**Background**

A toy brand wants a first flying toy for children of eight and over who cannot yet manage a remote control. It is a palm-sized, caged mini drone that is steered with bare hands: there is no transmitter and no phone. The brand has it made under contract, 300,000 a year.

**Goals**

- A toss into the air starts it. It then holds its height over a floor or a hand, and backs away from a hand 100 mm from any of its four sides.
- It hovers for 8 minutes on a charge, drawing 8 W.
- It recharges within an hour from a 5 V supply.
- A flat hand, a wall or the floor cannot touch a turning propeller.
- It survives daily bumps into furniture and falls from 1.5 m.
- The propellers stop when it is turned over, when one of them jams, and at one press by the user, even if the software hangs.
- It has a shiny metallic red look, and a light shows that it is on.

**Constraints**

- At most 130 mm across and 55 mm high, and 30 g ready to fly.
- It charges through the brand's micro-USB B lead. The plug's body may be as large as the standard allows, 10.6 mm wide and 8.5 mm high.
- The battery can be reached only with a tool.
- It is used in dry rooms.
- The maker is a plastics moulder with an electronics line. Its moulds for palm-sized parts open in one straight line, without side cores. Final assembly is done by hand, without soldering.

**Design reasoning**

## What 30 g and 8 minutes ask for

Eight minutes at 8 W is 1.07 W h, or about 290 mAh from one 3.7 V lithium cell. The cell, four motors and a closed cage all compete for 30 g. My weights add up to about 34 g, of which the four red mouldings take 16 g, so I size the lift for 34 g.

If the cage costs a tenth of the thrust, each rotor must give 34 / 4 / 0.9 = 9.4 gf in hover. A toss start also needs a reserve to stop the fall. A drop from 1.5 m brings 0.034 × 9.81 × 1.5 = 0.5 J into the cage.

## How it flies and how it sees a hand

| Choice | Taken | Alternative, and why it loses |
|---|---|---|
| Lift and steering | Four fixed rotors, steered by speed alone | Two coaxial rotors need tilting blades and linkages to move sideways |
| Motors | Brushed, two leads each | Brushless motors need three leads and a three-phase driver each |
| Width | 115 mm, 38 mm propellers | 130 mm takes 44 mm propellers, but the larger cage adds some 3 g; the hover power stays about the same |
| Side sensing | Four infrared emitters fired in turn, one shared receiver | A receiver at each side adds three receivers and their leads |
| Connections | Keyed plugs | Soldered leads do not suit the final line |

## Four rotors inside one rim

The motors stand at x and y = ±22 mm, so neighbouring axes are 44 mm apart. The propellers sweep 37.9 mm, which leaves 6.1 mm between them. Their tips reach 50.1 mm from the centre. That is 2.1 mm inside the nearest screw boss and 7.4 mm inside the outer face of the rim. Neighbouring rotors turn against each other, which balances their torque and gives yaw.

Each propeller is pressed straight on a 6 × 15 mm coreless motor:

- **Hover:** about 0.4 mN m at 29,500 rpm. At 0.56 mN m an ampere and 0.08 A idle, that is 0.8 A, within the motor's 0.5 mN m rating.
- **Full thrust:** an estimated 13.3 gf at 35,000 rpm and 0.56 mN m, which is above the continuous rating and so only for short climbs. The motor needs 35/63 × 3.63 + 1.1 × 0.85 = 2.95 V. The cell gives 3.7 − 4.4 × 0.14 = 3.08 V.
- **Reserve:** 4 × 13.3 × 0.9 / 34 = 1.4 times the weight, with the cell at 3.7 V. At 3.0 V the same motor turns at about 31,000 rpm and gives 10.4 gf, which leaves only 1.1 times. The lowest cell voltage for a toss start must be worked out and set in the controller before release.
- **Limit:** the controller holds each motor to 1.7 A, or 0.9 mN m.

The motor's own plain bushes carry the rotor.

## A cage that straight moulds can make

The cage parts at z = 29 mm, halfway up eight rim tabs. The upper half is a domed lattice. The lower half carries the hub, the motor cups and the feet. A one-piece cage would leave no way in for the propellers.

Ribs 1.2 mm wide let the air through, and the mould halves meet in every opening. Four 1.9 mm pegs locate the upper half. They do not enter the 1.6 mm screw holes, so it cannot go on 45° out.

Each motor stands on a ledge in its cup. Three crush ribs on a 5.92 mm circle grip the 6 mm can. A cap on the hub cover holds it down.

The rim emitters lie in sleeves that dip 15°. A closed tube at that angle would need a side core. The seat is therefore made of cradles open upward, and of a strap and an arch open downward, one after the other along the sleeve. Their ends slant by 3° where the steel halves shut.

The outer ring under the cage is only 1.2 × 1.2 mm. It widens at each spoke and springs aside on a flat floor.

## Turning echoes down to one receiver

A clear lens stands in the middle of the hub cover. A cone in its top turns echoes from all sides down its stem to a receiver on the board, 1 mm below. Since the emitters fire in turn, the controller knows which side an echo belongs to. The same lens spreads the light of the "on" lamp.

For height, a fifth emitter and a second receiver look down through the pod's floor. The receiver sits up a black well, out of sight of the emitter's sleeve.

## Cell, charging plug and leads

The pod under the hub holds a 220 mAh cell, 6.7 mm thick, between two foam pads. With the motors switched on for about three quarters of the time, hover takes 4 × 0.8 × 0.75 = 2.4 A, and 8 minutes would need 320 mAh. With the same footprint that cell would be 9.7 mm thick and reach z = 16.1 mm, past the board's underside at 15.3 mm. I keep the small cell for now, though the flight is shorter than asked.

All four motors at their limit draw 4 × 1.7 = 6.8 A. The cell gives 35 × 0.22 = 7.7 A, and two 4 A contacts a pole carry it.

The charging axis lies at z = 14 mm, so the largest plug reaches up to 18.25 mm. The broad ring, with its underside at 16.6 mm, would block it, so the ring rises in a bridge there. The plug has 0.2 mm of room under the spoke, out to about 45 mm from the centre.

Motor leads climb a duct in the cup and run in a lane behind a fence, which keeps them off the hub screw. Rim leads lie in grooved spokes. Motor and emitter plugs are of different series, so neither fits the other's socket.

The button resets the controller by hardware, and that opens the main switch of the motor supply. A blocked rotor gives no back voltage, and the same switch opens after 0.2 s. An inertial sensor tells when the toy is turned over. The stops for a jam and for turning over need the controller's program, which isn't in the model yet.

## Pieces and processes

At 40 s a shot, 300,000 shots take 3,300 hours, so one cavity for each large moulding is enough.

| Piece | Material | Process and what it asks |
|---|---|---|
| Lower frame, upper cage, hub cover, belly pod | ABS | Injection moulded with draft and no side cores; aluminium evaporated under red lacquer |
| Propellers, 2 right and 2 left | PP | Injection moulded; blade edges at least 0.4 mm thick so that they fill |
| Rim sleeves (4), floor sleeve | TPE, black | Moulded; soft enough to snap into their seats |
| Lamp lens | Acrylic | Moulded, parted just above its shoulder |
| Button | ABS, black | Moulded |
| Foam pads (2) | Foam | Die-cut from self-adhesive tape |
| Control board | FR4 | Four layers, 0.8 mm, placed and reflowed |
| Motors, emitters, receivers, cell, plugs, switch, screws | – | Bought; motors, sensors and cell come with leads and plugs |

## Putting it together, and getting back in

1. Rim sensors and motors go into the frame.
2. The filled pod is pressed on from below, with its leads up through the hatch.
3. The board drops on its pin, and all plugs go in from above.
4. The cover is pressed on. Four screws from below clamp pod, frame, board and cover together.
5. The propellers are pressed on, pip to pip for the left-hand ones.
6. The upper cage takes four more screws.

Four screws free the cage and give access to the propellers. A new cell takes longer: its plug is under the cover, so the propellers must come off first.

## Check against the brief

| Target | Verdict |
|---|---|
| 130 mm across, 55 mm high | Met: 115 and 47.6 mm |
| 30 g | Missed: about 34 g, before the leads |
| 8 minutes of hover | Missed: 0.22 / 2.4 h = 5.5 minutes at best, about 5 in use |
| 8 W in hover | Missed: 2.4 × 3.7 = 8.9 W |
| Toss start, height hold | To be tested, also at the lowest cell voltage allowed for a start |
| Hand at 100 mm | To be tested |
| Charge within an hour | To be tested: 0.22 / 0.3 h = 44 minutes, plus the taper at the end |
| Flat hand, wall or floor | Met: 7.4 mm at the rim, the closest place |
| Bumps and 1.5 m falls | Missed on a furniture edge, which bends the outer ring; otherwise to be tested |
| Three ways to stop | To be tested with the software |
| Red look, light | Look met: aluminium under red lacquer on all four red mouldings. Light to be tested in a bright room: the 0.03 W lamp sits 3.7 mm off the lens's axis, and if it looks faint it must be a stronger one |
| Largest micro-USB plug | To be tested with moulded parts: at nominal sizes 0.2 mm is left, for a body up to about 28 mm long |
| Battery behind a tool | Met: screws |
| Dry rooms | Met; it is not sealed |
| 300,000 a year, straight moulds, no soldering on the final line | Met on paper; the small sleeves need a sliding core pin |

The 30 g, 8 W and 8 minutes stay in the specification, but this layout does not reach them. A cell for 8 minutes would fit a deeper pod on longer feet, yet it adds at least 5.35 × 100 / 220 = 2.4 g and needs a stronger charger. My question to the buyer: may the toy exceed 30 g and 8 W, and are 5 minutes enough, or are 8 worth still more weight?

Two weak spots must go. An estimated 6 N on one spot bends the thin outer ring for good, and at 6 N a 0.5 J fall would take 83 mm to stop. Thickness alone will not cure it: ABS with a yield of 45 MPa and a modulus of 2,300 MPa, bent between two spokes, springs back from only 45² / (18 × 2,300) = 0.05 J per cm³, so 0.5 J would take 10 cm³. More ribs must tie the ring to the rim and share the blow, and moulded cages must then survive drops from 1.5 m onto an edge. The openings in the lattice and the underside also pass a 10 mm ball, so a small fingertip pushed between the ribs can reach a blade. They must be narrowed until a child's test finger reaches none. Both changes cost weight and thrust, so lift, power and flight time have to be measured again, and the buyer needs the new figures to answer.

The model that follows still has the wide openings, the thin ring and the small cell. I will not release it until the first two are changed and the buyer has answered.

design.py (build123d, millimetres) builds the pieces and their assembly, and ends with product, the parts list, where each made piece names the folder of its shop programs. Its other words: bodies: what moves as one, the first standing still; joins: how the copies of a body hold; joints: a tree, each at 0 in the pose drawn; stops: copies that meet at the end of a range; followers: pushed along until they touch; cables: drawn only; order: each copy with the way it comes from, and how far; show: about six seconds of the product at work; yearly: how many are made in a year; spec: the ratings, loads, sizes and flows of such a product; drives: what moves each axis; balances: it walks, flies, swims or balances. Part 1 of 2:

FILE: design.py
"""A hand-controlled caged mini quadcopter.

Four brushed rotors in a two-part lattice cage. The rim sensors look along X and Y, the motors stand on the diagonals.
The four red mouldings share the product's origin: on the centre line, level with the feet.
"""
import functools
import math
from collections import namedtuple

from build123d import *


WALL = 0.9
DRAFT = 1
AXES = (0, 90, 180, 270)
DIAGONALS = (45, 135, 225, 315)
QUADRANTS = ((1, 1), (-1, 1), (-1, -1), (1, -1))

# Rim: two rings and eight tabs, with the seam halfway up the tabs
RIM_R = 57.5
RIM_T = 1.25  # thick enough to fill
SEAM_Z = 29
TOP_RING_Z = (32.9, 34.3)
LOW_RING_Z = (24, 25.4)
TAB_W, LOW_TAB_W = 10, 10.6
TAB_BLEND = 1.6
TAB_RIB_Y, TAB_RIB_R = 3.1, 55.4  # a rib on each side of the post behind a sensor's tab
POST_R = 54.6  # circle of the pegs and the rim screws
POST_D, PEG_POST_D, PEG_BOSS_D = 3.1, 2.4, 4.1
STEM_Z = 37.5  # where a post's axis enters the dome
PEG_D, PEG_L = 1.9, 2.5  # too thick for a screw's hole, so that the cage seats only the right way round
PEG_PLAY = 0.2

# Dome and its lattice
TOP_Z = 47.6
DOME_T = 1.25  # at the disc; the ribs thin towards the rim
KNEE = (49.5, 41.5)  # radius and height at which the crown turns down to the rim
DISC_D = 23
DISC_T = 0.95
STUB_D, STUB_BORE, STUB_Z = 4.2, 2.2, 38.3
RIB_W = 1.2
BROAD_SPOKE_W = 3
NARROW_SPOKE_W = 1.7
WEB_H, WEB_R = 0.7, 40  # under the narrow spokes, from the disc out to this radius
SPOKE_END_W, SPOKE_END_R = 7.6, 52.3
STAR_RADII = ((17.3, 12.6, 10.6), (41, 28.2, 39.5), (55.5, 40.5, 55.5))  # each zigzag: on the broad spoke, the rib, the narrow spoke
DIMPLE_R, DIMPLE_D = 38, 1.9

# Underside of the cage
DECK_Z = 20  # top of hub, cups and spokes, where the hub cover sits
SPOKE_Z = 18.45
INNER_RING = (31.4, 1.2, 18.6, 19.8)  # radius, width, bottom, top; the rings are thick enough to fill
OUTER_RING = (51, 1.2, 18.25, 19.45)  # springs aside on a flat floor; a knock of some 6 N on one spot bends it for good
RING_BLEND = (4, 1)  # the outer ring widens into each spoke: over this length, by this much
BROAD_RING = (41.5, 1, 16.6, 19.3)
STRUT_W = 2.4
PIP_D, PIP_H = 1.2, 0.3  # marks the left propellers and the struts of their motors
STRUT_PIP_R, BLADE_PIP_R = 37.5, 6.5
WELL_D, WELL_Z = 3, 27.9  # screw wells under the diagonal tabs
WELL_BOSS_D = 5
CHANNEL_W = 3.3
GROOVE_W, GROOVE_Z = 1.4, SPOKE_Z + WALL

# Rim sensors
SENSOR_R, SENSOR_Z = 55.5, 20.1  # middle of the sleeve's mouth
SENSOR_DIP = 15
SEAT_W = 7.5
ARCH_R = 52.3  # the cradle lies inside this radius, the arch outside it
SEAT_Z = (17.6, 22.4, 24.6)  # underside, cheeks, arch
STRAP_R = (47.2, 48.6)  # a strap over the sleeve's tail keeps its aim
SHUT_OFF = 3  # degrees of slant on the ends of cradles, strap and arch, where the mould's halves meet
SLEEVE_D, SLEEVE_L = 5, 13
SLEEVE_GRIP = 0.2  # of the seat on the sleeve, and of the sleeve on its emitter
COLLAR_D, COLLAR_T, COLLAR_AT = 5.5, 1, 9.4
BARB_AT, BARB_L, BARB_PLAY = 1, 0.7, 0.1  # keeps a sleeve from being pushed back in
EMITTER_D, EMITTER_L = 3, 5.2  # T-1 package
EMITTER_FLANGE_D, EMITTER_FLANGE_T = 3.8, 1
EMITTER_RECESS = 2
EMITTER_LEG = 1.7
LEG_PITCH, LEG_W = 2.54, 0.5

# Motors, cups and feet
MOTOR_XY = 22
MOTOR_R = MOTOR_XY * math.sqrt(2)
MOTOR_D, MOTOR_L = 6, 15
MOTOR_Z = 24.5  # front face of the can
MOTOR_NOSE_D = 2.2
SHAFT_D, SHAFT_L = 0.8, 4.5
CUP_D = 8.1
CUP_BORE = MOTOR_D + 0.06  # at the ledge
CRUSH_D, CRUSH_L = MOTOR_D - 0.08, MOTOR_L / 2  # three straight crush ribs in the cup and three in the cap grip the can
CAP_CRUSH_L = 3
LEDGE_D = 4.8
FOOT_H, FOOT_D = 7, (3.2, 3.7)
FOOT_CORE_D = 1.6
CUP_WINDOW_W, CUP_WINDOW_Z = 3.2, 10.8
DUCT_W, DUCT_R = 1.7, 4.3  # way of the motor leads up the inner side of the cup
CAP_Z = 25.6
CAP_BORE = MOTOR_D + 0.2  # at the roof
CAP_WINDOW_W, CAP_WINDOW_Z = 2.6, 23.1

# Hub and hub cover
HUB_FLAT, HUB_CORNER = 17.4, 8
HUB_BLEND = 2.5
ARM_TIP = (29.5, 2.9)  # along and across the diagonal
HUB_Z = 14.1
HUB_WALL = 1.2  # of the floor, and of the four flats, where the spokes feed the melt in
HATCH_D, HATCH_W = 33.6, 32
ARM_VENT_R, ARM_VENT = 24.6, (2, 4)  # in the floor of each arm
HUB_SCREW_R = 20.5
FENCE_AT, FENCE_L, FENCE_Z = (21.7, 2.7), 4.6, 18.8  # along and across the arm; it keeps a motor's leads off the screw
LANE_W = 1.2  # between fence and wall
COVER_Z = 23.8
COVER_PLAY = 0.15  # over the deck and the cans, so that the bosses always clamp the board
COVER_BLEND, BOSS_BLEND = WALL / 2, 0.3  # in the corners between its walls, and at the roots of its screw bosses
CROWN_D, CROWN_Z = 30, 26.2
VENT_RADII, VENT_W, VENT_ARC = (5.8, 8, 10.2, 12.4), 1, 46
RAY_RADII = (5.2, 13.6)
GILL_RADII, GILL_L = (17.4, 23.2, 25.2), (5, 3.8, 3)

# Lamp lens: it spreads the lamp's light, and turns the side echoes down to a receiver on the board
LENS_D, LENS_Z = 5, 28.7  # height of its tip
LENS_PIT_D, LENS_PIT_H = 2.6, 1.6  # a polished cone, which mirrors the echoes down the stem once the dome has bent them
LENS_SEAT_Z = CROWN_Z - 0.1  # its shoulder stands on the cover, which takes a push on it
STEM_D, STEM_L, STEM_PLAY = 3.8, 5, 0.1
LENS_BOSS_L = 2.2
SIDE_RECEIVER = (4, 5, 2)  # IRM-H638T
SIDE_RECEIVER_H, SIDE_LENS_D = 4, 3.6
LAMP, LAMP_Y = (1.6, 0.8, 0.6), 3.7  # 0603 package

# Belly pod
POD_D, POD_Z = 34.2, 5
POD_EDGE = 1.3
POD_WALL = 0.95  # of its round side
POD_TURN = -15  # of the cell and the floor sensors
EAR_W, EAR_T = 4.8, 1
SPIGOT_D, SPIGOT_H, SPIGOT_PLAY = 3.5, 0.8, 0.2
SPIGOT_GRIP = 0.08  # of three crush ribs on each spigot, which hold the pod on until the screws are in
EYE_R = 12.8  # floor emitter from the centre line
HOOD_Z, HOOD_SLANT, HOOD_L = 2.8, 22, 8.4
HOOD_PROUD = 2  # of the tube beyond its mouth's middle, before the slant is cut
HOOD_SEAT_Z = 7.7
LUG_W, LUG_H = 1.2, 1  # clocks the slanted sleeve
RECEIVER = (5, 6.95, 2.8)  # Minicast package
RECEIVER_LENS_D, RECEIVER_LENS_Y = 4, 2.8  # from the end opposite the legs
RECEIVER_LEG, RECEIVER_LEG_T = 1.5, 0.4  # straight out of the end face, and as much again after the bend
RECEIVER_AT = (-12.6, -2.1, 9.3)  # middle of its lens; it lies up a bare black well, out of sight of the floor emitter's sleeve
EYE_WELL_D = 4.3
CELL, CELL_AT = (18, 22.5, 6.7), (0.35, 1.35)  # the pouch and its middle
CELL_PLAY = 0.15
CELL_BOARD = (13, 4, 3.3)  # protection board, taped on the pouch's terrace
PAD, PAD_CORNER = (*CELL[:2], 0.5), 1.5

# Board, sockets and button
BOARD_T = 0.8
BOARD_Z = HUB_Z + HUB_WALL
BOARD_PLAY = 0.25
BOARD_TIP_R = 23.2
KEY_AT, KEY_D, KEY_HOLE_D = (19, 2.9), 1.2, 1.4  # the pin that clocks the board, on the first arm
USB = (5, 7.5, 2.6)  # micro-USB B receptacle: depth, width, height
USB_MOUTH = (6.9, 1.85)  # micro-USB B
USB_X, USB_OVERHANG = -16, 0.7  # its mouth, and how far that stands over the board's edge
USB_GRIP, USB_ROOM = (10.6, 8.5), 0.2  # the largest plug body of Micro-USB 1.01, and the room round it under spoke and broad ring
PORT_W, PORT_Z = 8.4, (BOARD_Z - 3, BOARD_Z + 0.3)
SWITCH = (2.9, 3.5, 1.35)
SWITCH_X, PLUNGER_L, SWITCH_TRAVEL = 12.1, 0.65, 0.2
BUTTON_W, BUTTON_H, BUTTON_PROUD = 2.6, 1.8, 1.4
BUTTON_FLANGE = (0.9, 4.2, 2.9)
BUTTON_PLAY = 0.15
BUTTON_GAP = 0.3  # idle stroke, so that no tolerance holds the switch down
Series = namedtuple("Series", "pitch height ends socket_x plug_x plug_z")  # all plugs are pressed in from above
EZMATE = Series(1.2, 1.4, 1.8, (-2, 2.5), (-1.5, 1.9), (0.3, 1.55))  # Pico-EZmate
SUR = Series(0.8, 1.75, 2.2, (-0.9, 1.1), (-0.5, 0.7), (0.4, 2.3))  # JST SUR, top entry, so that no emitter fits a motor's socket
DF65 = Series(1.7, 1.65, 1.8, (-2.8, 3), (-2.1, 2.5), (0.3, 1.8))  # Hirose DF65
PLUG_GRIP = 0.03
MOTOR_SOCKET, RIM_SOCKET_R = (12, 8), 10.5
FRONT_SOCKET = (6.2, -13, 180)  # x, y and the way the wires leave; the front emitter's makes room for the cell's
BACK_SOCKET = (0.2, RIM_SOCKET_R, 90)  # the back emitter's makes room for the floor receiver's
EYE_SOCKET, RECEIVER_SOCKET = (5.9, 7.2, 90), (-5.9, 7.2, 90)
CELL_SOCKET = (CELL_AT[0], -6.6, -90)  # turned with the pod
NOTCH_Y, CELL_NOTCH_Y, NOTCH_PLAY = 12, -11.5, 1.2  # the pod's leads and plugs come up through notches in the board's edge

LEAD_D, EMITTER_LEAD_D, CELL_LEAD_D = 0.5, 0.4, 1.1  # AWG 30, 32 and 24; motors, sensors and cell are ordered with these leads and their plugs
LEAD_BEND = 3.1  # diameters

# Screws: thread-forming, with two diameters of full thread in each boss
SCREW_D, SCREW_HEAD = 1.4, (2.7, 1.15)
HUB_SCREW_L, RIM_SCREW_L = 7, 5
PILOT_D, PILOT_L, CLEAR_D = 1.1, 5.5, 1.6

# Propellers
PROP_Z = 26.1
PROP_HUB_D, PROP_HUB_H = 4.4, 4.7
PROP_BORE = SHAFT_D - 0.07  # the press fit alone carries thrust and torque
BLADE_Z = 2.8
BLADE_T, BLADE_EDGE = 0.85, 0.45  # the edges are thick enough to fill
BLADE = ((1.2, 1.3, 2.6, 27), (4.5, 2.1, 4.5, 26), (8.5, 2.6, 5.9, 21), (12.5, 2.6, 5.8, 17), (16, 2.3, 4.7, 14), (18, 2, 3.6, 13), (18.9, 1.5, 2.2, 12))  # radius, leading edge, chord, pitch angle
PROP_ANGLES = (-2, 4, 102, 141)

ON_FLOOR = (Align.CENTER, Align.CENTER, Align.MIN)
FROM_X = (Align.MIN, Align.CENTER)
POD_FLOOR_Z = POD_Z + 0.9
CELL_Z = POD_FLOOR_Z + PAD[2]
BOARD_TOP = BOARD_Z + BOARD_T
COVER_EDGE_Z = DECK_Z + COVER_PLAY
BUTTON_X = SWITCH_X + SWITCH[0] / 2 + PLUNGER_L + BUTTON_GAP
BUTTON_Z = BOARD_Z - BUTTON_PLAY - BUTTON_H / 2
BUTTON_STROKE = BUTTON_GAP + SWITCH_TRAVEL
USB_Z = BOARD_Z - USB[2] / 2
POD = Rot(0, 0, POD_TURN)
LEAN = math.tan(math.radians(DRAFT))


def polar(radius, angle):
    return radius * math.cos(math.radians(angle)), radius * math.sin(math.radians(angle))


def turned(x, y, angle):
    return tuple(Vector(x, y).rotate(Axis.Z, angle))[:2]


def taper(d, z0, z1, angle=DRAFT):
    """A round boss or core pin, d across at z0 and narrowing towards z1."""
    tip = d / 2 - abs(z1 - z0) * math.tan(math.radians(angle))
    with BuildPart() as pin:
        with BuildSketch(Plane.XZ):
            Polygon((0, z0), (d / 2, z0), (tip, z1), (0, z1), align=None)
        revolve(axis=Axis.Z)
    return pin.part


def pilot(z0):
    """The cored hole for a screw that comes from below, with its lead-in."""
    return taper(PILOT_D, z0, z0 + PILOT_L, 0.5) + taper(SCREW_D + 0.1, z0, z0 + 0.3, 40)


def rim(far_z, ring_z, tab_w):
    """A ring from far_z to ring_z, and the eight tabs that go on from it to the seam."""
    way, lean = math.copysign(1, SEAM_Z - ring_z), abs(SEAM_Z - ring_z) * LEAN
    slot = RIM_R * math.sin(math.radians(22.5) - tab_w / 2 / RIM_R)
    with BuildPart() as cutter:
        with BuildSketch(Plane.YZ.offset(RIM_R - 8)) as outline:
            Polygon((0.15 - slot, ring_z), (slot - 0.15, ring_z), (slot, SEAM_Z + way), (-slot, SEAM_Z + way), align=None)
            fillet(outline.vertices().group_by(Axis.Y)[0 if way > 0 else -1], TAB_BLEND)
        extrude(amount=9, dir=(1, 0, 0))
    with BuildPart() as band:
        with BuildSketch(Plane.XZ):
            Polygon((RIM_R - 0.3, far_z), (RIM_R, far_z + way * 0.4), (RIM_R, ring_z - way * 0.2), (RIM_R - lean, SEAM_Z), (RIM_R - RIM_T + lean, SEAM_Z),
                    (RIM_R - RIM_T, far_z), align=None)
        revolve(axis=Axis.Z)
        with PolarLocations(0, 8, 22.5):
            add(cutter.part, mode=Mode.SUBTRACT)
    return band.part


def post(d, z0, z1):
    """A post behind the tab on +X, with the rib that ties it to the tab."""
    with BuildPart() as boss:
        add(Pos(POST_R, 0) * taper(d, z0, z1, 0.6))
        with BuildSketch(Plane.YZ.offset(POST_R)):
            Polygon((-0.8, z0), (0.8, z0), (0.65, z1), (-0.65, z1), align=None)
        extrude(amount=RIM_R - POST_R - RIM_T / 2, dir=(1, 0, 0))
    return boss.part


def tab_ribs(z0):
    """The two ribs behind the tab on +X, from z0 to the seam."""
    with BuildPart() as ribs:
        with BuildSketch(Plane.XY.offset(z0)):
            with Locations((TAB_RIB_R, TAB_RIB_Y), (TAB_RIB_R, -TAB_RIB_Y)):
                Rectangle(RIM_R - RIM_T / 2 - TAB_RIB_R, WALL + 0.1, align=FROM_X)
        extrude(amount=SEAM_Z - z0, taper=0.6)
    return ribs.part


# Upper cage


def dome_section(depth, floor):
    """Half section of all that lies more than depth under the dome's skin, down to floor."""
    with BuildSketch() as section:
        with BuildLine():
            knee, foot = (KNEE[0] - 0.2 * depth, KNEE[1] - 0.8 * depth), (RIM_R - 0.35 - 0.65 * depth, TOP_RING_Z[1] - 0.2)
            top = TangentArc((0, TOP_Z - depth), knee, tangent=(1, 0))
            TangentArc(knee, foot, tangent=top % 1)
            Polyline(foot, (foot[0], floor), (0, floor), (0, TOP_Z - depth))
        make_face()
    return section.sketch


def under_dome(depth, floor):
    section = dome_section(depth, floor)
    with BuildPart() as solid:
        revolve(Plane.XZ * section, Axis.Z)
    return solid.part


def lattice():
    """The dome's ribs in plan: disc, spokes, radial ribs and three zigzag rings."""
    with BuildSketch() as plan:
        Circle(DISC_D / 2)
        for width, count, first in ((BROAD_SPOKE_W, 4, 0), (NARROW_SPOKE_W, 4, 45), (RIB_W, 8, 22.5)):
            with PolarLocations(DISC_D / 4, count, first):
                Rectangle(RIM_R, width, align=FROM_X)
        with PolarLocations(SPOKE_END_R, 4):
            Polygon((0, -SPOKE_END_W / 2 + 0.8), (1, -SPOKE_END_W / 2), (8, -SPOKE_END_W / 2 - 0.5), (8, SPOKE_END_W / 2 + 0.5), (1, SPOKE_END_W / 2), (0, SPOKE_END_W / 2 - 0.8), align=None)
        for radii in STAR_RADII:
            nodes = [Vector(polar(radii[(0, 1, 2, 1)[k % 4]], 22.5 * k)) for k in range(17)]
            for a, b in zip(nodes, nodes[1:]):
                with Locations((a + b) / 2):
                    Rectangle((b - a).length, RIB_W, rotation=math.degrees(math.atan2((b - a).Y, (b - a).X)))
        corners = [v for v in plan.vertices() if math.hypot(v.X, v.Y) < SPOKE_END_R and math.hypot(v.X, v.Y) > STAR_RADII[0][0] + 2]
        fillet(corners, 0.3)
    return plan.sketch


def dome_band(top, bottom):
    """Half section of what lies between two depths under the dome's skin."""
    return dome_section(top, TOP_RING_Z[1] - 0.4) - dome_section(bottom, SEAM_Z)


def disc_recess():
    """Thins the disc from below, between stub and ribs."""
    section, inner = dome_band(DISC_T, 2 * DOME_T), STUB_D / 2 + 0.5
    with BuildPart() as recess:
        with BuildSketch(Plane.XZ):
            add(section)
            with Locations((inner, TOP_Z)):
                Rectangle(DISC_D / 2 - RIB_W - inner, TOP_Z, align=FROM_X, mode=Mode.INTERSECT)
        revolve(axis=Axis.Z)
    return recess.part


def web():
    """Under the narrow spoke, along +X."""
    section = dome_band(DOME_T / 2, DOME_T + WEB_H)
    with BuildPart() as rib:
        with BuildSketch(Plane.XZ):
            add(section)
            with Locations((DISC_D / 2 - RIB_W / 2, TOP_Z)):
                Rectangle(WEB_R - DISC_D / 2, TOP_Z, align=FROM_X, mode=Mode.INTERSECT)
        extrude(amount=WALL / 2, both=True)
    return rib.part


@functools.cache
def make_upper_cage():
    plan, skin, room = lattice(), dome_section(0, TOP_RING_Z[1] - 0.4), dome_section(DOME_T, SEAM_Z)
    band, recess, spoke_web = rim(*TOP_RING_Z[::-1], TAB_W), disc_recess(), web()
    roof = Plane(origin=(POST_R, 0, STEM_Z), z_dir=(1.1, 0, 1))
    peg_stem, screw_stem = (post(d + 0.25, KNEE[1], SEAM_Z).split(roof, Keep.BOTTOM) for d in (PEG_POST_D, POST_D))
    ribs = Part(tab_ribs(KNEE[1]).split(roof, Keep.BOTTOM))
    peg = Pos(POST_R, 0) * (taper(PEG_D, SEAM_Z, SEAM_Z - PEG_L + 0.3, 0.5) + taper(PEG_D - 0.04, SEAM_Z - PEG_L + 0.3, SEAM_Z - PEG_L, 40))
    screw_hole = Pos(POST_R, 0) * pilot(SEAM_Z)
    dimple_z = TOP_Z - (TOP_Z - KNEE[1]) * (DIMPLE_R / KNEE[0]) ** 2
    with BuildPart() as cage:
        with BuildSketch(Plane.XZ):
            add(skin)
            add(room, mode=Mode.SUBTRACT)
            Polygon((STUB_BORE / 2, STUB_Z), (STUB_D / 2 - 0.05, STUB_Z), (STUB_D / 2 + 0.1, TOP_Z - DOME_T / 2), (STUB_BORE / 2 - 0.15, TOP_Z - DOME_T / 2), align=None)
        revolve(axis=Axis.Z)
        extrude(plan, amount=TOP_Z + 1, dir=(0, 0, 1), mode=Mode.INTERSECT)
        add(recess, mode=Mode.SUBTRACT)
        add(band)
        with PolarLocations(0, 4):
            add(peg_stem)
            add(peg)
            add(ribs)
        with PolarLocations(0, 4, 45):
            add(spoke_web)
            add(screw_stem)
            add(screw_hole, mode=Mode.SUBTRACT)
        with Locations((0, 0, dimple_z + DIMPLE_D - 0.25)), PolarLocations(DIMPLE_R + 0.35, 4):
            Sphere(DIMPLE_D, mode=Mode.SUBTRACT)
    return cage.part


# Lower frame


def hub_outline(inset=0, more=0):
    """Hub and arms in plan, less inset all round and more at the flats."""
    tip = turned(ARM_TIP[0], -ARM_TIP[1], 45)
    corner = (HUB_FLAT - more, HUB_CORNER - more * (tip[1] - HUB_CORNER) / (tip[0] - HUB_FLAT))
    quarter = [corner, tip, tip[::-1], corner[::-1]]
    with BuildSketch() as plan:
        Polygon(*[turned(*point, angle) for angle in AXES for point in quarter], align=None)
        if inset:
            offset(amount=-inset, kind=Kind.INTERSECTION)
        fillet(plan.vertices().sort_by_distance((0, 0, 0))[:8], HUB_BLEND + inset)
    return plan.sketch


def hub_room(flat_wall, z0, z1):
    """The hollow of hub and arms, widest at the deck; the motor cups stand in its ends."""
    plan, cup = hub_outline(WALL, flat_wall - WALL), taper(CUP_D + 0.1, z1 + math.copysign(1, z1 - z0), z0 - math.copysign(1, z1 - z0), 0.6)
    with BuildPart() as room:
        extrude(Plane(origin=(0, 0, z0), z_dir=(0, 0, z1 - z0), x_dir=(1, 0, 0)) * plan, amount=abs(z1 - z0), taper=DRAFT)
        with PolarLocations(MOTOR_R, 4, 45):
            add(cup, mode=Mode.SUBTRACT)
    return room.part


def fence_place(k):
    """The middle of the fence in arm k. X runs outward along the arm's wall, and the lane lies on the side of lane_side(k)."""
    corner = turned(HUB_FLAT, HUB_CORNER, -45)
    slope = math.degrees(math.atan2(-corner[1] - ARM_TIP[1], ARM_TIP[0] - corner[0]))
    return Rot(0, 0, DIAGONALS[k]) * Pos(FENCE_AT[0], lane_side(k) * FENCE_AT[1]) * Rot(0, 0, -lane_side(k) * slope)


def lane_side(k):
    return -(-1) ** k


def fence():
    with BuildPart() as wall:
        with BuildSketch(Plane.XY.offset(BOARD_Z)):
            SlotOverall(FENCE_L, WALL + 0.1)
        extrude(amount=FENCE_Z - BOARD_Z, taper=0.6)
    return wall.part


def crush_rib(z0, length, lead_in):
    """On +X of a motor's can, from z0 up, or down if length is negative; its end slopes away."""
    way = math.copysign(1, length)
    with BuildPart() as rib:
        with BuildSketch(Plane.XY.offset(z0)):
            Polygon((CRUSH_D / 2, 0), (CRUSH_D / 2 + 0.3, -0.3), (CRUSH_D / 2 + 0.3, 0.3), align=None)
        extrude(amount=abs(length), dir=(0, 0, way))
        extrude(rib.faces().sort_by(Axis.Z, reverse=way > 0)[0], amount=lead_in, dir=(0.3 / lead_in, 0, way))
    return rib.part


def cup_room():
    """The motor's seat about its own axis, +X outward: bore, crush ribs, ledge, the foot's core and the duct for the leads."""
    ledge_z, floor_z = MOTOR_Z - MOTOR_L, FOOT_H + 0.9
    rib = crush_rib(ledge_z, CRUSH_L, 1.5)
    with BuildPart() as room:
        with BuildSketch(Plane.XZ):
            Polygon((0, DECK_Z), (CUP_BORE / 2 + 0.25, DECK_Z), (CUP_BORE / 2 + 0.09, DECK_Z - 0.3), (CUP_BORE / 2, ledge_z), (LEDGE_D / 2, ledge_z), (LEDGE_D / 2 - 0.1, floor_z),
                    (FOOT_CORE_D / 2, floor_z), (FOOT_CORE_D / 2 - 0.15, FOOT_H / 3), (0, FOOT_H / 3), align=None)
        revolve(axis=Axis.Z)
        with BuildSketch(Plane.XY.offset(DECK_Z)):
            with Locations((-DUCT_R - 0.1, 0)):
                Rectangle(DUCT_R - 2, DUCT_W + 0.2, align=FROM_X)
        extrude(amount=ledge_z - DECK_Z, taper=0.6)
        with PolarLocations(0, 3):
            add(rib, mode=Mode.SUBTRACT)
    return room.part


def windows(width, z0, z1, radii, first):
    """Three windows round a motor, open towards z1, with round corners at z0."""
    with BuildPart() as cutters:
        with BuildSketch(Plane.YZ.offset(radii[0])) as window:
            Polygon((-width / 2, z0), (width / 2, z0), (width / 2 + 0.2, z1), (-width / 2 - 0.2, z1), align=None)
            fillet(window.vertices().group_by(Axis.Y)[0 if z0 < z1 else -1], 0.8)
        extrude(amount=radii[1] - radii[0], dir=(1, 0, 0))
    return [cutters.part.rotate(Axis.Z, first + 120 * k) for k in range(3)]


def cup():
    """A motor cup with its foot, before it is bored; +X outward."""
    cutters = windows(CUP_WINDOW_W, CUP_WINDOW_Z, FOOT_H - 0.5, (FOOT_D[1] / 2 + 0.15, CUP_D), 60)
    with BuildPart() as body:
        with BuildSketch(Plane.XZ) as side:
            Polygon((0, 0), (FOOT_D[0] / 2, 0), (FOOT_D[1] / 2, FOOT_H), (CUP_D / 2 - 0.15, FOOT_H), (CUP_D / 2, DECK_Z), (0, DECK_Z), align=None)
            fillet(side.vertices().group_by(Axis.X)[-2], 1.2)
            fillet(side.vertices().group_by(Axis.Y)[0].sort_by(Axis.X)[-1], 0.3)
        revolve(axis=Axis.Z)
        add(cutters, mode=Mode.SUBTRACT)
        with BuildSketch(Plane.XY.offset(HUB_Z + 0.5)):
            with Locations((-DUCT_R - WALL - 0.1, 0)):
                RectangleRounded(3.6, DUCT_W + 2 * WALL + 0.2, 0.9, align=FROM_X)
        extrude(amount=CUP_WINDOW_Z - HUB_Z - 0.5, taper=DRAFT)
    return body.part


def strut():
    """From a motor cup out and up to the rim along +X, ending in the screw boss."""
    knee = OUTER_RING[0] + 0.3
    boss = post(WELL_BOSS_D, SPOKE_Z, SEAM_Z)
    with BuildPart() as arm:
        with BuildSketch(Plane.XY.offset(SPOKE_Z)):
            half = [(MOTOR_R + CUP_D / 2 - 0.7, STRUT_W / 2), (OUTER_RING[0] - 1, STRUT_W / 2), (POST_R - 0.8, WELL_BOSS_D / 2 + 0.15), (RIM_R - 0.3, WELL_BOSS_D / 2 + 0.3)]
            Polygon(*half, *[(x, -y) for x, y in half[::-1]], align=None)
        extrude(amount=LOW_RING_Z[1] - SPOKE_Z, dir=(0, 0, 1))
        with BuildSketch(Plane.XZ):
            Polygon((MOTOR_R, SPOKE_Z), (knee, SPOKE_Z), (RIM_R, LOW_RING_Z[0] + 0.3), (RIM_R - 0.9, LOW_RING_Z[0] + 1), (knee - 0.5, DECK_Z - 0.3), (MOTOR_R, DECK_Z - 0.3), align=None)
        extrude(amount=TAB_W, both=True, mode=Mode.INTERSECT)
        add(boss)
        split(bisect_by=Plane(origin=(knee, 0, SPOKE_Z), z_dir=(SPOKE_Z - LOW_RING_Z[0] - 0.3, 0, RIM_R - knee)))
    return arm.part


def well():
    """The screw's well and clearance hole in the boss on +X."""
    return Pos(POST_R, 0) * (taper(WELL_D + 0.1, SPOKE_Z, WELL_Z, 0.6) + taper(CLEAR_D + 0.05, WELL_Z, SEAM_Z, 0.5))


def sensor_place(angle=0):
    """A rim sleeve's mouth, with Z looking out."""
    return Rot(0, 0, angle) * Pos(SENSOR_R, 0, SENSOR_Z) * Rot(0, 90 + SENSOR_DIP, 0)


def collar_r(z):
    """The radius, at height z, of the face that a rim sleeve's collar stops on."""
    dip = math.radians(SENSOR_DIP)
    return SENSOR_R - COLLAR_AT / math.cos(dip) + (z - SENSOR_Z) * math.tan(dip)


def sensor_plane():
    """Across the sleeve on +X, at its mouth."""
    return Plane(origin=sensor_place().position, x_dir=(0, 1, 0), z_dir=Vector(1, 0, 0).rotate(Axis.Y, SENSOR_DIP))


def slice_of_seat(way, start, end):
    """What lies between two radii on +X; it widens upward (way 1) or downward (way -1)."""
    lean = way * SEAT_W * math.tan(math.radians(SHUT_OFF))
    low, high = SEAT_Z[2] - SEAT_W, SEAT_Z[2] + SEAT_W
    with BuildPart() as wedge:
        with BuildSketch(Plane.XZ):
            Polygon((start + lean, low), (end - lean, low), (end + lean, high), (start - lean, high), align=None)
        extrude(amount=SEAT_W, both=True)
    return wedge.part


def bed(way, start, end):
    """A length of the sleeve's bed on +X, open upward (way 1) or downward (way -1); the last has the step for the barb."""
    d, length = SLEEVE_D - SLEEVE_GRIP, slice_of_seat(way, start, end)
    with BuildPart() as room:
        with BuildSketch(sensor_plane()):
            Circle(d / 2)
            Polygon((-d / 2, 0), (d / 2, 0), (d / 2 + 0.1, way * d), (-d / 2 - 0.1, way * d), align=None)
        extrude(amount=SLEEVE_L + 2, both=True)
        if end > RIM_R:
            with BuildSketch(sensor_plane().offset(BARB_PLAY - BARB_AT)):
                Circle(COLLAR_D / 2 + BARB_PLAY)
            extrude(amount=SLEEVE_L)
        add(length, mode=Mode.INTERSECT)
    return room.part


def cradles():
    return [bed(1, collar_r(SPOKE_Z) - 0.6, STRAP_R[0]), bed(1, STRAP_R[1], ARCH_R)]


def arches():
    """Under the strap, and under the rim."""
    return [bed(-1, *STRAP_R), bed(-1, ARCH_R, RIM_R + 1)]


def strap():
    length = slice_of_seat(-1, *STRAP_R)
    with BuildPart() as band:
        with BuildSketch(sensor_plane()):
            Circle(SLEEVE_D / 2 + WALL)
        extrude(amount=-SLEEVE_L)
        add(length, mode=Mode.INTERSECT)
        split(bisect_by=Plane.XY.offset(SEAT_Z[1] - 1))
    return band.part


def ring_blend(spoke_w):
    """The outer ring's two roots at the spoke on +X."""
    (radius, width, bottom, top), (length, more) = OUTER_RING, RING_BLEND
    root, tip = spoke_w / 2, spoke_w / 2 + length
    inside = [(math.sqrt((radius - width / 2 - extra) ** 2 - y**2), y) for y, extra in ((root, more), (root + length / 3, more * 0.4), (tip, -0.25))]
    with BuildPart() as blend:
        with BuildSketch(Plane.XY.offset(bottom)):
            with BuildLine():
                ThreePointArc(*inside)
                Polyline(inside[2], (math.sqrt(radius**2 - tip**2), tip), (radius, root), (radius, 0), (inside[0][0], 0), inside[0])
            make_face()
            mirror(about=Plane.XZ)
        extrude(amount=top - bottom, dir=(0, 0, 1))
    return blend.part


def seat():
    """From the hub to the rim along +X: the wire channel, the sensor's seat with its strap, and the post for the peg."""
    boss, ribs, band = post(PEG_BOSS_D, SEAT_Z[2] - 1, SEAM_Z), tab_ribs(SEAT_Z[2] - 0.2), strap()
    peg_hole = Pos(POST_R, 0) * (taper(PEG_D + PEG_PLAY, SEAM_Z, SEAM_Z - PEG_L - 1.5, 0.5) + taper(PEG_D + 0.5, SEAM_Z, SEAM_Z - 0.3, 40))
    waist = OUTER_RING[3] - 0.3
    with BuildPart() as arm:
        with BuildSketch(Plane.XZ):
            Polygon((collar_r(SPOKE_Z), SPOKE_Z), (ARCH_R, SEAT_Z[0]), (RIM_R - 0.35, LOW_RING_Z[0]), (RIM_R - 0.35, SEAT_Z[2]), (ARCH_R, SEAT_Z[2]),
                    (ARCH_R - 1.2, SEAT_Z[1]), (collar_r(SEAT_Z[1]), SEAT_Z[1]), align=None)
        extrude(amount=TAB_W, both=True)
        with BuildSketch(Plane.YZ):
            half = [(SEAT_W / 2 - 1.3, SEAT_Z[0]), (SEAT_W / 2, waist), (SEAT_W / 2 - 0.1, SEAT_Z[2])]
            Polygon(*half, *[(-y, z) for y, z in half[::-1]], align=None)
        extrude(amount=RIM_R, dir=(1, 0, 0), mode=Mode.INTERSECT)
        with Locations((HUB_FLAT - 0.5, 0, SPOKE_Z)):
            Box(collar_r(DECK_Z) - HUB_FLAT + 0.6, CHANNEL_W, DECK_Z - SPOKE_Z, align=(Align.MIN, Align.CENTER, Align.MIN))
        for feature in (boss, ribs, band):
            add(feature)
        add(peg_hole, mode=Mode.SUBTRACT)
    return arm.part


def groove():
    """The way of a rim sensor's two leads along +X, through the hub's wall."""
    return Pos(HUB_FLAT - 2, 0, GROOVE_Z) * Box(collar_r(SPOKE_Z) - HUB_FLAT + 1, GROOVE_W, 2, align=(Align.MIN, Align.CENTER, Align.MIN))


def port():
    """The opening for the charging plug, on -X."""
    with BuildPart() as opening:
        with BuildSketch(Plane.YZ.offset(-HUB_FLAT - 1)):
            with Locations((0, sum(PORT_Z) / 2)):
                RectangleRounded(PORT_W, PORT_Z[1] - PORT_Z[0], 0.6)
        extrude(amount=4)
    return opening.part


def broad_ring():
    """On -X it rises over the charging plug's way."""
    radius, width, bottom, top = BROAD_RING
    half, roof = USB_GRIP[0] / 2 + USB_ROOM, USB_Z + USB_GRIP[1] / 2 + USB_ROOM
    with BuildPart() as ring:
        with BuildSketch(Plane.XZ):
            Polygon((radius - width / 2 + 0.04, bottom), (radius + width / 2 - 0.04, bottom), (radius + width / 2, top), (radius - width / 2, top), align=None)
        revolve(axis=Axis.Z)
        with BuildSketch(Plane.XY.offset(top)):
            SlotArc(Edge.make_circle(radius, start_angle=167, end_angle=193), width)
        extrude(amount=INNER_RING[3] - top)
        with BuildSketch(Plane.YZ.offset(-radius)) as way:
            Polygon((-half - 2, bottom - 1), (half + 2, bottom - 1), (half + 0.4, roof), (-half - 0.4, roof), align=None)
            fillet(way.vertices().group_by(Axis.Y)[-1], 0.6)
        extrude(amount=3, both=True, mode=Mode.SUBTRACT)
    return ring.part


def button_notch():
    """The button's guide on +X, half in the pod and half in the hub."""
    low, high = BUTTON_Z - BUTTON_H / 2 - BUTTON_PLAY, BOARD_Z + 0.1
    with BuildPart() as notch:
        with BuildSketch(Plane.YZ.offset(BUTTON_X)) as outline:
            with Locations((0, (low + high) / 2)):
                Rectangle(BUTTON_W + 2 * BUTTON_PLAY + 0.1, high - low)
            fillet(outline.vertices().group_by(Axis.Y)[0], 0.6)
        extrude(amount=4)
    return notch.part


@functools.cache
def make_lower_frame():
    plan, room, motor_cup, bore = hub_outline(), hub_room(HUB_WALL, DECK_Z, BOARD_Z), cup(), cup_room()
    band, diagonal, screw_well, sensor_arm, wire_way, notches = rim(*LOW_RING_Z, LOW_TAB_W), strut(), well(), seat(), groove(), [port(), button_notch()]
    beds, ring, strut_blend, seat_blend = cradles() + arches(), broad_ring(), ring_blend(STRUT_W), ring_blend(SEAT_W - 1)
    fences, pip = [fence_place(k) * fence() for k in range(4)], taper(PIP_D, DECK_Z - 0.4, DECK_Z - 0.3 + PIP_H, 20)
    key = Pos(turned(*KEY_AT, 45)) * taper(KEY_D, BOARD_Z, BOARD_TOP + 0.6, 3)
    with BuildPart() as frame:
        extrude(Plane.XY.offset(DECK_Z) * plan, amount=HUB_Z - DECK_Z, taper=DRAFT)
        with BuildSketch(Plane.XZ):
            for radius, width, bottom, top in (INNER_RING, OUTER_RING):
                with Locations((radius, (bottom + top) / 2)):
                    RectangleRounded(width, top - bottom, 0.25)
        revolve(axis=Axis.Z)
        add([ring, band])
        with PolarLocations(MOTOR_R, 4, 45):
            add(motor_cup)
        with PolarLocations(0, 4, 45):
            add(diagonal)
            add(strut_blend)
            add(screw_well, mode=Mode.SUBTRACT)
        with PolarLocations(0, 4):
            add(sensor_arm)
            add(seat_blend)
            for cutter in (*beds, wire_way):
                add(cutter, mode=Mode.SUBTRACT)
        add(room, mode=Mode.SUBTRACT)
        with PolarLocations(MOTOR_R, 4, 45):
            add(bore, mode=Mode.SUBTRACT)
        with BuildSketch(Plane.XY.offset(HUB_Z)):
            Circle(HATCH_D / 2)
            Rectangle(HATCH_W, HATCH_W, mode=Mode.INTERSECT)
            with PolarLocations(HUB_SCREW_R, 4, 45):
                Circle((SPIGOT_D + SPIGOT_PLAY) / 2)
            with PolarLocations(ARM_VENT_R, 4, 45):
                RectangleRounded(*ARM_VENT, 0.8)
        extrude(amount=BOARD_Z - HUB_Z, mode=Mode.SUBTRACT)
        add(notches, mode=Mode.SUBTRACT)
        add([key, *fences])
        with PolarLocations(STRUT_PIP_R, 2, DIAGONALS[1]):
            add(pip)
    return frame.part


# Hub cover


def crown(depth):
    """The low dome on the cover, less depth."""
    rise = CROWN_Z - COVER_Z
    radius = (CROWN_D**2 / 4 + rise**2) / (2 * rise)
    with BuildPart() as dome:
        with Locations((0, 0, CROWN_Z - radius)):
            Sphere(radius - depth)
        split(bisect_by=Plane.XY.offset(COVER_Z - depth - 0.05))
    return dome.part


def cap_room():
    """The hollow of a motor cap about its own axis, with the hole for the shaft. Its crush ribs hold cover and board on until the screws are in."""
    roof = MOTOR_Z + COVER_PLAY
    rib = crush_rib(roof, -CAP_CRUSH_L, 1)
    with BuildPart() as room:
        with BuildSketch(Plane.XZ) as side:
            Polygon((0, COVER_EDGE_Z), (CAP_BORE / 2 + 0.2, COVER_EDGE_Z), (CAP_BORE / 2 + 0.04, COVER_EDGE_Z + 0.4), (CAP_BORE / 2, roof), (MOTOR_NOSE_D / 2 + 0.3, roof),
                    (MOTOR_NOSE_D / 2 + 0.25, CAP_Z), (0, CAP_Z), align=None)
            fillet(side.vertices().group_by(Axis.Y)[-2].sort_by(Axis.X)[-1], COVER_BLEND)
        revolve(axis=Axis.Z)
        with PolarLocations(0, 3, 60):
            add(rib, mode=Mode.SUBTRACT)
    return room.part


def cap_windows():
    return windows(CAP_WINDOW_W, CAP_WINDOW_Z, CAP_Z + 0.5, (MOTOR_D / 2 - 0.7, CUP_D / 2 + 0.05), 0)


def cover_room():
    """The hollow of the cover, rounded where roof, skirt and motor caps meet."""
    hollow, dome = hub_room(WALL, COVER_EDGE_Z, COVER_Z - WALL), crown(WALL)
    with BuildPart() as room:
        add(hollow)
        upright = room.edges().filter_by_position(Axis.Z, COVER_EDGE_Z + WALL, COVER_Z - 2 * WALL)
        fillet(upright.sort_by_distance((0, 0, 0))[-8:], COVER_BLEND + 0.1)
        fillet(room.edges().group_by(Axis.Z)[-1], COVER_BLEND)
        add(dome)
    return room.part


@functools.cache
def make_hub_cover():
    plan, dome, room, motor_room, cutters = hub_outline(), crown(0), cover_room(), cap_room(), cap_windows()
    boss = taper(POST_D + 0.1, COVER_Z - WALL / 2, BOARD_TOP) - pilot(BOARD_TOP)
    lens_boss = taper(STEM_D + 2 * WALL + 0.2, CROWN_Z - WALL / 2, LENS_SEAT_Z - LENS_BOSS_L)
    with BuildPart() as cap:
        add(taper(CUP_D, COVER_EDGE_Z, CAP_Z, 0.6))
        fillet(cap.edges().group_by(Axis.Z)[-1], 0.8)
    with BuildPart() as cover:
        extrude(Plane.XY.offset(COVER_EDGE_Z) * plan, amount=COVER_Z - COVER_EDGE_Z)
        draft(cover.faces().sort_by(Axis.Z)[1:-1], Plane.XY.offset(COVER_EDGE_Z), DRAFT)
        fillet(cover.edges().group_by(Axis.Z)[-1], 0.7)
        add(dome)
        with PolarLocations(MOTOR_R, 4, 45):
            add(cap.part)
        fillet(cover.edges(Select.NEW).filter_by_position(Axis.Z, COVER_EDGE_Z + WALL, CAP_Z), COVER_BLEND)
        add(room, mode=Mode.SUBTRACT)
        add(lens_boss)
        with PolarLocations(MOTOR_R, 4, 45):
            for cutter in (motor_room, *cutters):
                add(cutter, mode=Mode.SUBTRACT)
        with Locations((0, 0, LENS_SEAT_Z)):
            Cylinder(LENS_D / 2 + 0.1, 1, align=ON_FLOOR, mode=Mode.SUBTRACT)
        with BuildSketch(Plane.XY.offset(COVER_Z - 2 * WALL)):
            Circle((STEM_D + STEM_PLAY) / 2)
            for radius in VENT_RADII:
                for angle in AXES:
                    SlotArc(Edge.make_circle(radius, start_angle=angle - VENT_ARC / 2, end_angle=angle + VENT_ARC / 2), VENT_W)
            with PolarLocations(sum(RAY_RADII) / 2, 4, 45):
                SlotOverall(RAY_RADII[1] - RAY_RADII[0], VENT_W)
            for radius, length in zip(GILL_RADII, GILL_L):
                with PolarLocations(radius, 4, 45):
                    SlotOverall(length, VENT_W, rotation=90)
        extrude(amount=CROWN_Z, mode=Mode.SUBTRACT)
        with PolarLocations(HUB_SCREW_R, 4, 45):
            add(boss)
        fillet(cover.edges(Select.NEW), BOSS_BLEND)
    return cover.part


def make_lamp_lens():
    """Its shoulder lies on z = 0."""
    radius, pit, top = LENS_D / 2, LENS_PIT_D / 2, LENS_Z - LENS_SEAT_Z
    waist = top - math.sqrt(radius**2 - pit**2)
    with BuildPart() as lens:
        with BuildSketch(Plane.XZ):
            with BuildLine():
                Polyline((pit, top), (0, top - LENS_PIT_H), (0, -STEM_L), (STEM_D / 2 - 0.4, -STEM_L), (STEM_D / 2 - 0.05, 0.4 - STEM_L), (STEM_D / 2, -LENS_BOSS_L), (STEM_D / 2, 0), (radius, 0), (radius, waist))
                TangentArc((radius, waist), (pit, top), tangent=(0, 1))
            make_face()
        revolve(axis=Axis.Z)
    return lens.part


# Belly pod


def pod_body(depth):
    """The pod's bowl, less depth."""
    bottom = POD_FLOOR_Z if depth else POD_Z
    with BuildPart() as bowl:
        add(taper(POD_D - 2 * depth, HUB_Z, bottom))
        fillet(bowl.edges().group_by(Axis.Z)[0], POD_EDGE - depth)
    return bowl.part


def spigot():
    """On an ear, about its screw."""
    with BuildPart() as rib:
        with BuildSketch(Plane.XZ):
            crest = (SPIGOT_D + SPIGOT_PLAY + SPIGOT_GRIP) / 2
            Polygon((CLEAR_D / 2, 0), (crest, 0), (crest, SPIGOT_H - 0.25), (SPIGOT_D / 2 - 0.1, SPIGOT_H), (CLEAR_D / 2, SPIGOT_H), align=None)
        extrude(amount=0.2, both=True)
    with BuildPart() as pin:
        with BuildSketch():
            Circle(SPIGOT_D / 2)
        extrude(amount=SPIGOT_H, taper=2)
        with PolarLocations(0, 3):
            add(rib.part)
    return pin.part


def pod_fittings():
    """Along the cell: its ribs, the floor sleeve's seat, and the receiver's well with a wall towards the cell."""
    floor, (x, y, z) = Plane.XY.offset(POD_FLOOR_Z - 0.2), RECEIVER_AT
    left, right = (CELL_AT[0] + side * (CELL[0] / 2 + CELL_PLAY) for side in (-1, 1))
    back, front = CELL_AT[1] + CELL[1] / 2 + CELL_PLAY, CELL_AT[1] - CELL[1] / 2 - CELL_BOARD[1] - CELL_PLAY
    with BuildPart() as fittings:
        with BuildSketch(floor):
            with Locations((EYE_R, 0)):
                Circle(SLEEVE_D / 2 + WALL)
                Rectangle(SLEEVE_D, SLEEVE_D, align=FROM_X)
            split(bisect_by=Plane.YZ.offset(right))
            with Locations(*[(at, side * 7.5) for at in (left - WALL / 2, right + WALL / 2) for side in (-1, 1)]):
                Rectangle(WALL, 2.5)
            with Locations((CELL_AT[0], back + WALL / 2), (CELL_AT[0], front - WALL / 2)):
                Rectangle(3, WALL)
        extrude(amount=HOOD_SEAT_Z - POD_FLOOR_Z + 0.2)
        with Locations((EYE_R, SLEEVE_D / 2, HOOD_SEAT_Z - LUG_H - 0.1)):
            Box(LUG_W + 0.1, 3, 2, align=ON_FLOOR, mode=Mode.SUBTRACT)
        with BuildSketch(floor):
            with Locations((x, y)):
                Circle((EYE_WELL_D + 0.1) / 2 + WALL)
                Rectangle(2 * (left - x), EYE_WELL_D - 1)
        extrude(amount=z - POD_FLOOR_Z + 0.2, taper=0.6)
        with BuildSketch(Plane.XY.offset(z)):
            with Locations((x + RECEIVER[0] / 2 + 0.15, y)):
                Rectangle(left - x - RECEIVER[0] / 2 - 0.2, EYE_WELL_D - 1.1, align=FROM_X)
        extrude(amount=RECEIVER[2] / 2)
    return fittings.part


def eye_well():
    """Up through the floor to the receiver's lens."""
    return POD * Pos(RECEIVER_AT[:2]) * taper(EYE_WELL_D + 0.1, POD_Z, RECEIVER_AT[2], 0.6)


@functools.cache
def make_belly_pod():
    bowl, room, inside, notches, pin = pod_body(0), pod_body(POD_WALL), pod_body(POD_WALL / 2), [port(), button_notch()], spigot()
    along_cell, receiver_well = POD * pod_fittings(), eye_well()
    with BuildPart() as fittings:
        add(along_cell)
        with BuildSketch(Plane.XZ):
            stop = BUTTON_X + BUTTON_FLANGE[0]
            Polygon((stop, HUB_Z), (stop, BUTTON_Z - 2), (stop - 0.15, POD_FLOOR_Z - 0.2), (POD_D / 2, POD_FLOOR_Z - 0.2), (POD_D / 2, HUB_Z), align=None)
        extrude(amount=WALL / 2, both=True)
        add(inside, mode=Mode.INTERSECT)
    with BuildPart() as pod:
        add(bowl)
        with BuildSketch(Plane.XY.offset(HUB_Z - EAR_T)):
            with PolarLocations(HUB_SCREW_R - EAR_W / 2, 4, 45):
                SlotCenterToCenter(EAR_W, EAR_W)
        extrude(amount=EAR_T)
        with Locations((0, 0, HUB_Z)), PolarLocations(HUB_SCREW_R, 4, 45):
            add(pin)
        add(room, mode=Mode.SUBTRACT)
        add(fittings.part)
        add([*notches, receiver_well], mode=Mode.SUBTRACT)
        with BuildSketch(Plane.XY.offset(POD_Z)):
            with Locations(polar(EYE_R, POD_TURN)):
                Circle((SLEEVE_D - SLEEVE_GRIP) / 2)
        extrude(amount=HOOD_SEAT_Z - POD_Z, mode=Mode.SUBTRACT)
        with PolarLocations(HUB_SCREW_R, 4, 45):
            Cylinder(CLEAR_D / 2, DECK_Z, align=ON_FLOOR, mode=Mode.SUBTRACT)
    return pod.part


# Propellers


def blade_edges(lead, chord, pitch):
    """Leading and trailing edge of a blade's section, as (y, z) on its flat underside."""
    along = Vector(polar(1, pitch))
    nose = Vector(0, BLADE_Z - BLADE_T / 2) + along * lead
    return nose, nose - along * chord


def make_right_propeller():
    """Turns anticlockwise, seen from above."""
    with BuildPart() as blade:
        for radius, lead, chord, pitch in BLADE:
            nose, tail = blade_edges(lead, chord, pitch)
            land = Vector(0, BLADE_EDGE)
            with BuildSketch(Plane.YZ.offset(radius)):
                with BuildLine():
                    Polyline(nose + land, nose, tail, tail + land)
                    ThreePointArc(tail + land, (nose + tail) / 2 + Vector(0, min(BLADE_T, BLADE_EDGE + chord / 8)), nose + land)
                make_face()
        loft()
    with BuildPart() as propeller:
        with BuildSketch(Plane.XZ) as hub:
            bore_z = MOTOR_Z + SHAFT_L - PROP_Z
            Polygon((PROP_BORE / 2 + 0.25, 0), (PROP_HUB_D / 2 - 0.4, 0), (PROP_HUB_D / 2, BLADE_Z - 1.2), (PROP_HUB_D / 2, BLADE_Z + 1.1), (PROP_HUB_D / 2 - 0.7, PROP_HUB_H),
                    (0, PROP_HUB_H), (0, bore_z), (PROP_BORE / 2, bore_z), (PROP_BORE / 2, 0.3), align=None)
            fillet(hub.vertices().group_by(Axis.X)[-1].sort_by(Axis.Y)[-1], 0.8)
        revolve(axis=Axis.Z)
        with PolarLocations(0, 2):
            add(blade.part)
    return propeller.part


def make_left_propeller():
    """Turns clockwise, and has a pip on each blade."""
    pip = taper(PIP_D + 0.3, BLADE_Z - 0.1, BLADE_Z + BLADE_T / 2 + PIP_H, 15)
    with BuildPart() as propeller:
        add(mirror(make_right_propeller(), Plane.XZ, mode=Mode.PRIVATE))
        with PolarLocations(BLADE_PIP_R, 2):
            add(pip)
    return propeller.part


# Small made pieces


def sleeve_bore(length, proud=0):
    """The emitter's flange is gripped in the tail and stops on a step."""
    step = -EMITTER_RECESS - EMITTER_L + EMITTER_FLANGE_T
    front, tail = (EMITTER_D - SLEEVE_GRIP) / 2, (EMITTER_FLANGE_D - SLEEVE_GRIP) / 2
    with BuildPart() as bore:
        with BuildSketch(Plane.XZ):
            Polygon((0, proud), (0, -length), (tail + 0.2, -length), (tail + (step + length) * LEAN / 2, 0.4 - length), (tail, step), (front, step), (front + (step - proud) * LEAN / 2, proud), align=None)
        revolve(axis=Axis.Z)
    return bore.part


def sleeve(length, collar_at, barb_at, proud=0):
    """A light-tight tube for an emitter, its mouth at z = 0 looking along +Z. Its seat lies between barb and collar."""
    bore = sleeve_bore(length, proud)
    with BuildPart() as tube:
        with BuildSketch(Plane.XZ):
            Polygon((0, proud), (SLEEVE_D / 2 - 0.25, proud), (SLEEVE_D / 2 - 0.1, BARB_L - barb_at), (COLLAR_D / 2, 0.15 - barb_at), (COLLAR_D / 2, -barb_at), (SLEEVE_D / 2, -barb_at),
                    (SLEEVE_D / 2, -collar_at), (COLLAR_D / 2, -collar_at), (COLLAR_D / 2, -collar_at - COLLAR_T), (SLEEVE_D / 2 + 0.05, -collar_at - COLLAR_T - 0.3), (SLEEVE_D / 2 - 0.05, -length),
                    (0, -length), align=None)
        revolve(axis=Axis.Z)
        add(bore, mode=Mode.SUBTRACT)
    return tube.part


def make_rim_sleeve():
    return sleeve(SLEEVE_L, COLLAR_AT, BARB_AT)

def make_floor_sleeve():
    """Its mouth is cut on a slant, and a lug clocks it."""
    collar_at = HOOD_SEAT_Z - HOOD_Z
    tube = sleeve(HOOD_L, collar_at, POD_Z - HOOD_Z - BARB_PLAY, HOOD_PROUD)
    with BuildPart() as hood:
        add(tube)
        with Locations((0, -SLEEVE_D / 2 - 0.25, -collar_at - COLLAR_T)):
            Box(LUG_W, 1.3, COLLAR_T + LUG_H, align=ON_FLOOR)
        split(bisect_by=Plane.XY.rotated((0, -HOOD_SLANT, 0)), keep=Keep.BOTTOM)
    return hood.part


def make_button():
    """Along +Z from the face that bears on the switch; X is across, Y up."""
    with BuildPart() as button:
        with BuildSketch():
            with Locations((0, (BUTTON_H - BUTTON_FLANGE[2]) / 2)):
                RectangleRounded(*BUTTON_FLANGE[1:], 0.5)
        extrude(amount=BUTTON_FLANGE[0])
        with BuildSketch(Plane.XY.offset(BUTTON_FLANGE[0])):
            RectangleRounded(BUTTON_W, BUTTON_H, 0.5)
        extrude(amount=POD_D / 2 + BUTTON_PROUD - BUTTON_X - BUTTON_FLANGE[0])
        fillet(button.edges().group_by(Axis.Z)[-1], 0.3)
    return button.part


def make_foam_pad():
    with BuildPart() as pad:
        with BuildSketch():
            RectangleRounded(*PAD[:2], PAD_CORNER)
        extrude(amount=PAD[2])
    return pad.part


def board_outline():
    """It clears the fences, and has notches for the pod's leads and for the charging socket's mouth."""
    plan, depth = hub_outline(WALL + BOARD_PLAY, HUB_WALL - WALL), 10
    lanes = [fence_place(k) * Pos(2 - BOARD_PLAY, lane_side(k) * (2 - WALL / 2 - BOARD_PLAY)) for k in range(4)]
    with BuildSketch() as outline:
        add(plan)
        Rectangle(2 * BOARD_TIP_R, 2 * BOARD_TIP_R, rotation=45, mode=Mode.INTERSECT)
        with Locations(*lanes):
            RectangleRounded(FENCE_L + 4, 4, 0.6, mode=Mode.SUBTRACT)
        fillet(outline.vertices().sort_by_distance((0, 0, 0))[-8:], 1)
        for (x, _, _), series, ways in ((EYE_SOCKET, SUR, 2), (RECEIVER_SOCKET, EZMATE, 3)):
            with Locations((x, NOTCH_Y + depth / 2)):
                RectangleRounded(series.pitch * ways + NOTCH_PLAY, depth, 1, mode=Mode.SUBTRACT)
        with Locations(POD * Pos(CELL_SOCKET[0], CELL_NOTCH_Y - depth / 2)):
            RectangleRounded(DF65.pitch * 5 + NOTCH_PLAY, depth, 1, mode=Mode.SUBTRACT)
        with Locations((USB_X + USB_OVERHANG - depth / 2, 0)):
            RectangleRounded(depth, PORT_W + 1.2, 0.6, mode=Mode.SUBTRACT)
    return outline.sketch


def make_control_board():
    outline = board_outline()
    with BuildPart() as board:
        extrude(outline, amount=BOARD_T, dir=(0, 0, 1))
        with Locations((0, 0, BOARD_T)):
            with PolarLocations(HUB_SCREW_R, 4, 45):
                Hole(CLEAR_D / 2)
            with Locations(turned(*KEY_AT, 45)):
                Hole(KEY_HOLE_D / 2)
    return board.part


# Bought parts


def make_motor_can():
    with BuildPart() as can:
        with Locations((0, 0, -MOTOR_L / 2)):
            Cylinder(MOTOR_D / 2, MOTOR_L)
        fillet(can.edges().group_by(Axis.Z)[-1], 0.4)
        with Locations((0, 0, 0.2)):
            Cylinder(MOTOR_NOSE_D / 2, 0.6)
        with Locations((0, 0, -MOTOR_L)):
            Cylinder(MOTOR_D / 2 - 0.5, 0.8, mode=Mode.SUBTRACT)  # the brush cap lies 0.4 inside the rim
        with Locations((0, 0, 0.5)):
            Hole(SHAFT_D / 2 + 0.03, MOTOR_L - 1.5)
    return can.part


def make_motor_shaft():
    with BuildPart() as shaft:
        with Locations((0, 0, 3 - MOTOR_L)):
            Cylinder(SHAFT_D / 2, SHAFT_L + MOTOR_L - 3, align=ON_FLOOR)
        chamfer(shaft.edges().group_by(Axis.Z)[-1], 0.1)
    return shaft.part


def make_emitter():
    """Its flange lies on z = 0."""
    with BuildPart() as emitter:
        Cylinder(EMITTER_D / 2, EMITTER_L, align=ON_FLOOR)
        fillet(emitter.edges().group_by(Axis.Z)[-1], EMITTER_D / 2 - 0.05)
        Cylinder(EMITTER_FLANGE_D / 2, EMITTER_FLANGE_T, align=ON_FLOOR)
        with Locations((0, 0, -EMITTER_LEG)), GridLocations(LEG_PITCH, 1, 2, 1):
            Box(LEG_W, LEG_W, EMITTER_LEG, align=ON_FLOOR)
    return emitter.part


def make_lamp():
    with BuildPart() as lamp:
        Box(*LAMP, align=ON_FLOOR)
    return lamp.part


def make_receiver():
    """Lies on its face with its lens down at the origin. The three legs leave the end face and are bent up."""
    end, low = RECEIVER[1] - RECEIVER_LENS_Y, (RECEIVER[2] - RECEIVER_LEG_T) / 2
    with BuildPart() as receiver:
        with Locations((0, RECEIVER[1] / 2 - RECEIVER_LENS_Y)):
            Box(*RECEIVER, align=ON_FLOOR)
        Sphere(RECEIVER_LENS_D / 2, arc_size2=0, align=(Align.CENTER, Align.CENTER, Align.MAX))
        with Locations((0, end + RECEIVER_LEG / 2 - 0.2, low)), GridLocations(LEG_PITCH, 1, 3, 1):
            Box(LEG_W, RECEIVER_LEG + 0.4, RECEIVER_LEG_T, align=ON_FLOOR)
        with Locations((0, end + RECEIVER_LEG + RECEIVER_LEG_T / 2, low)), GridLocations(LEG_PITCH, 1, 3, 1):
            Box(LEG_W, RECEIVER_LEG_T, RECEIVER_LEG + RECEIVER_LEG_T, align=ON_FLOOR)
    return receiver.part


def make_side_receiver():
    """Surface mount, lens up."""
    with BuildPart() as receiver:
        Box(*SIDE_RECEIVER, align=ON_FLOOR)
        Cylinder(SIDE_LENS_D / 2, SIDE_RECEIVER_H, align=ON_FLOOR)
        fillet(receiver.edges().group_by(Axis.Z)[-1], SIDE_LENS_D / 2 - 0.05)
    return receiver.part


def make_cell():
    with BuildPart() as cell:
        Box(*CELL, align=ON_FLOOR)
        fillet(cell.edges().filter_by(Axis.Y), 1.5)
    return cell.part


def make_cell_board():
    with BuildPart() as board:
        with Locations((0, -(CELL[1] + CELL_BOARD[1]) / 2)):
            Box(*CELL_BOARD, align=ON_FLOOR)
        fillet(board.faces().sort_by(Axis.Y)[0].edges(), 0.5)
    return board.part


def plug_outline(series, ways, tight=0):
    """One corner is cut off: the key."""
    with BuildSketch() as outline:
        with Locations((series.plug_x[0], 0)):
            Rectangle(series.plug_x[1] - series.plug_x[0], series.pitch * ways + 0.6 - tight, align=FROM_X)
        chamfer(outline.vertices().group_by(Axis.X)[0].sort_by(Axis.Y)[0], 0.5)
    return outline.sketch


def make_plug(series, ways):
    outline, (low, high) = plug_outline(series, ways), series.plug_z
    with BuildPart() as plug:
        extrude(Plane.XY.offset(low) * outline, amount=high - low)
    return plug.part


def make_socket(series, ways):
    """The wires leave along +X; those of a SUR plug leave upward."""
    outline, (back, front) = plug_outline(series, ways, PLUG_GRIP), series.socket_x
    with BuildPart() as socket:
        with Locations((back, 0)):
            Box(front - back, series.pitch * ways + series.ends, series.height, align=(Align.MIN, Align.CENTER, Align.MIN))
        extrude(Plane.XY.offset(series.plug_z[0]) * outline, amount=series.height, mode=Mode.SUBTRACT)
        if series != SUR:
            with Locations((series.plug_x[1], 0, series.plug_z[0] + 0.1)):
                Box(2, series.pitch * ways - 0.2, series.height, align=ON_FLOOR, mode=Mode.SUBTRACT)
    return socket.part


def make_usb_socket():
    """Micro-USB B receptacle without a flange, its mouth at x = 0 looking along +X. Its legs, which are soldered through the board, are left off"""
    with BuildPart() as socket:
        with BuildSketch(Plane.YZ) as shell:
            with Locations((0, USB[2] / 2)):
                Rectangle(*USB[1:])
            chamfer(shell.vertices().group_by(Axis.Y)[0], 0.8)
        extrude(amount=-USB[0])
        with BuildSketch(Plane.YZ) as mouth:
            with Locations((0, USB[2] / 2)):
                Rectangle(*USB_MOUTH)
            chamfer(mouth.vertices().group_by(Axis.Y)[0], 0.65)
            with Locations((0, USB[2] / 2 + 0.3)):
                Rectangle(5, 0.6, mode=Mode.SUBTRACT)
        extrude(amount=-3.5, mode=Mode.SUBTRACT)
    return socket.part
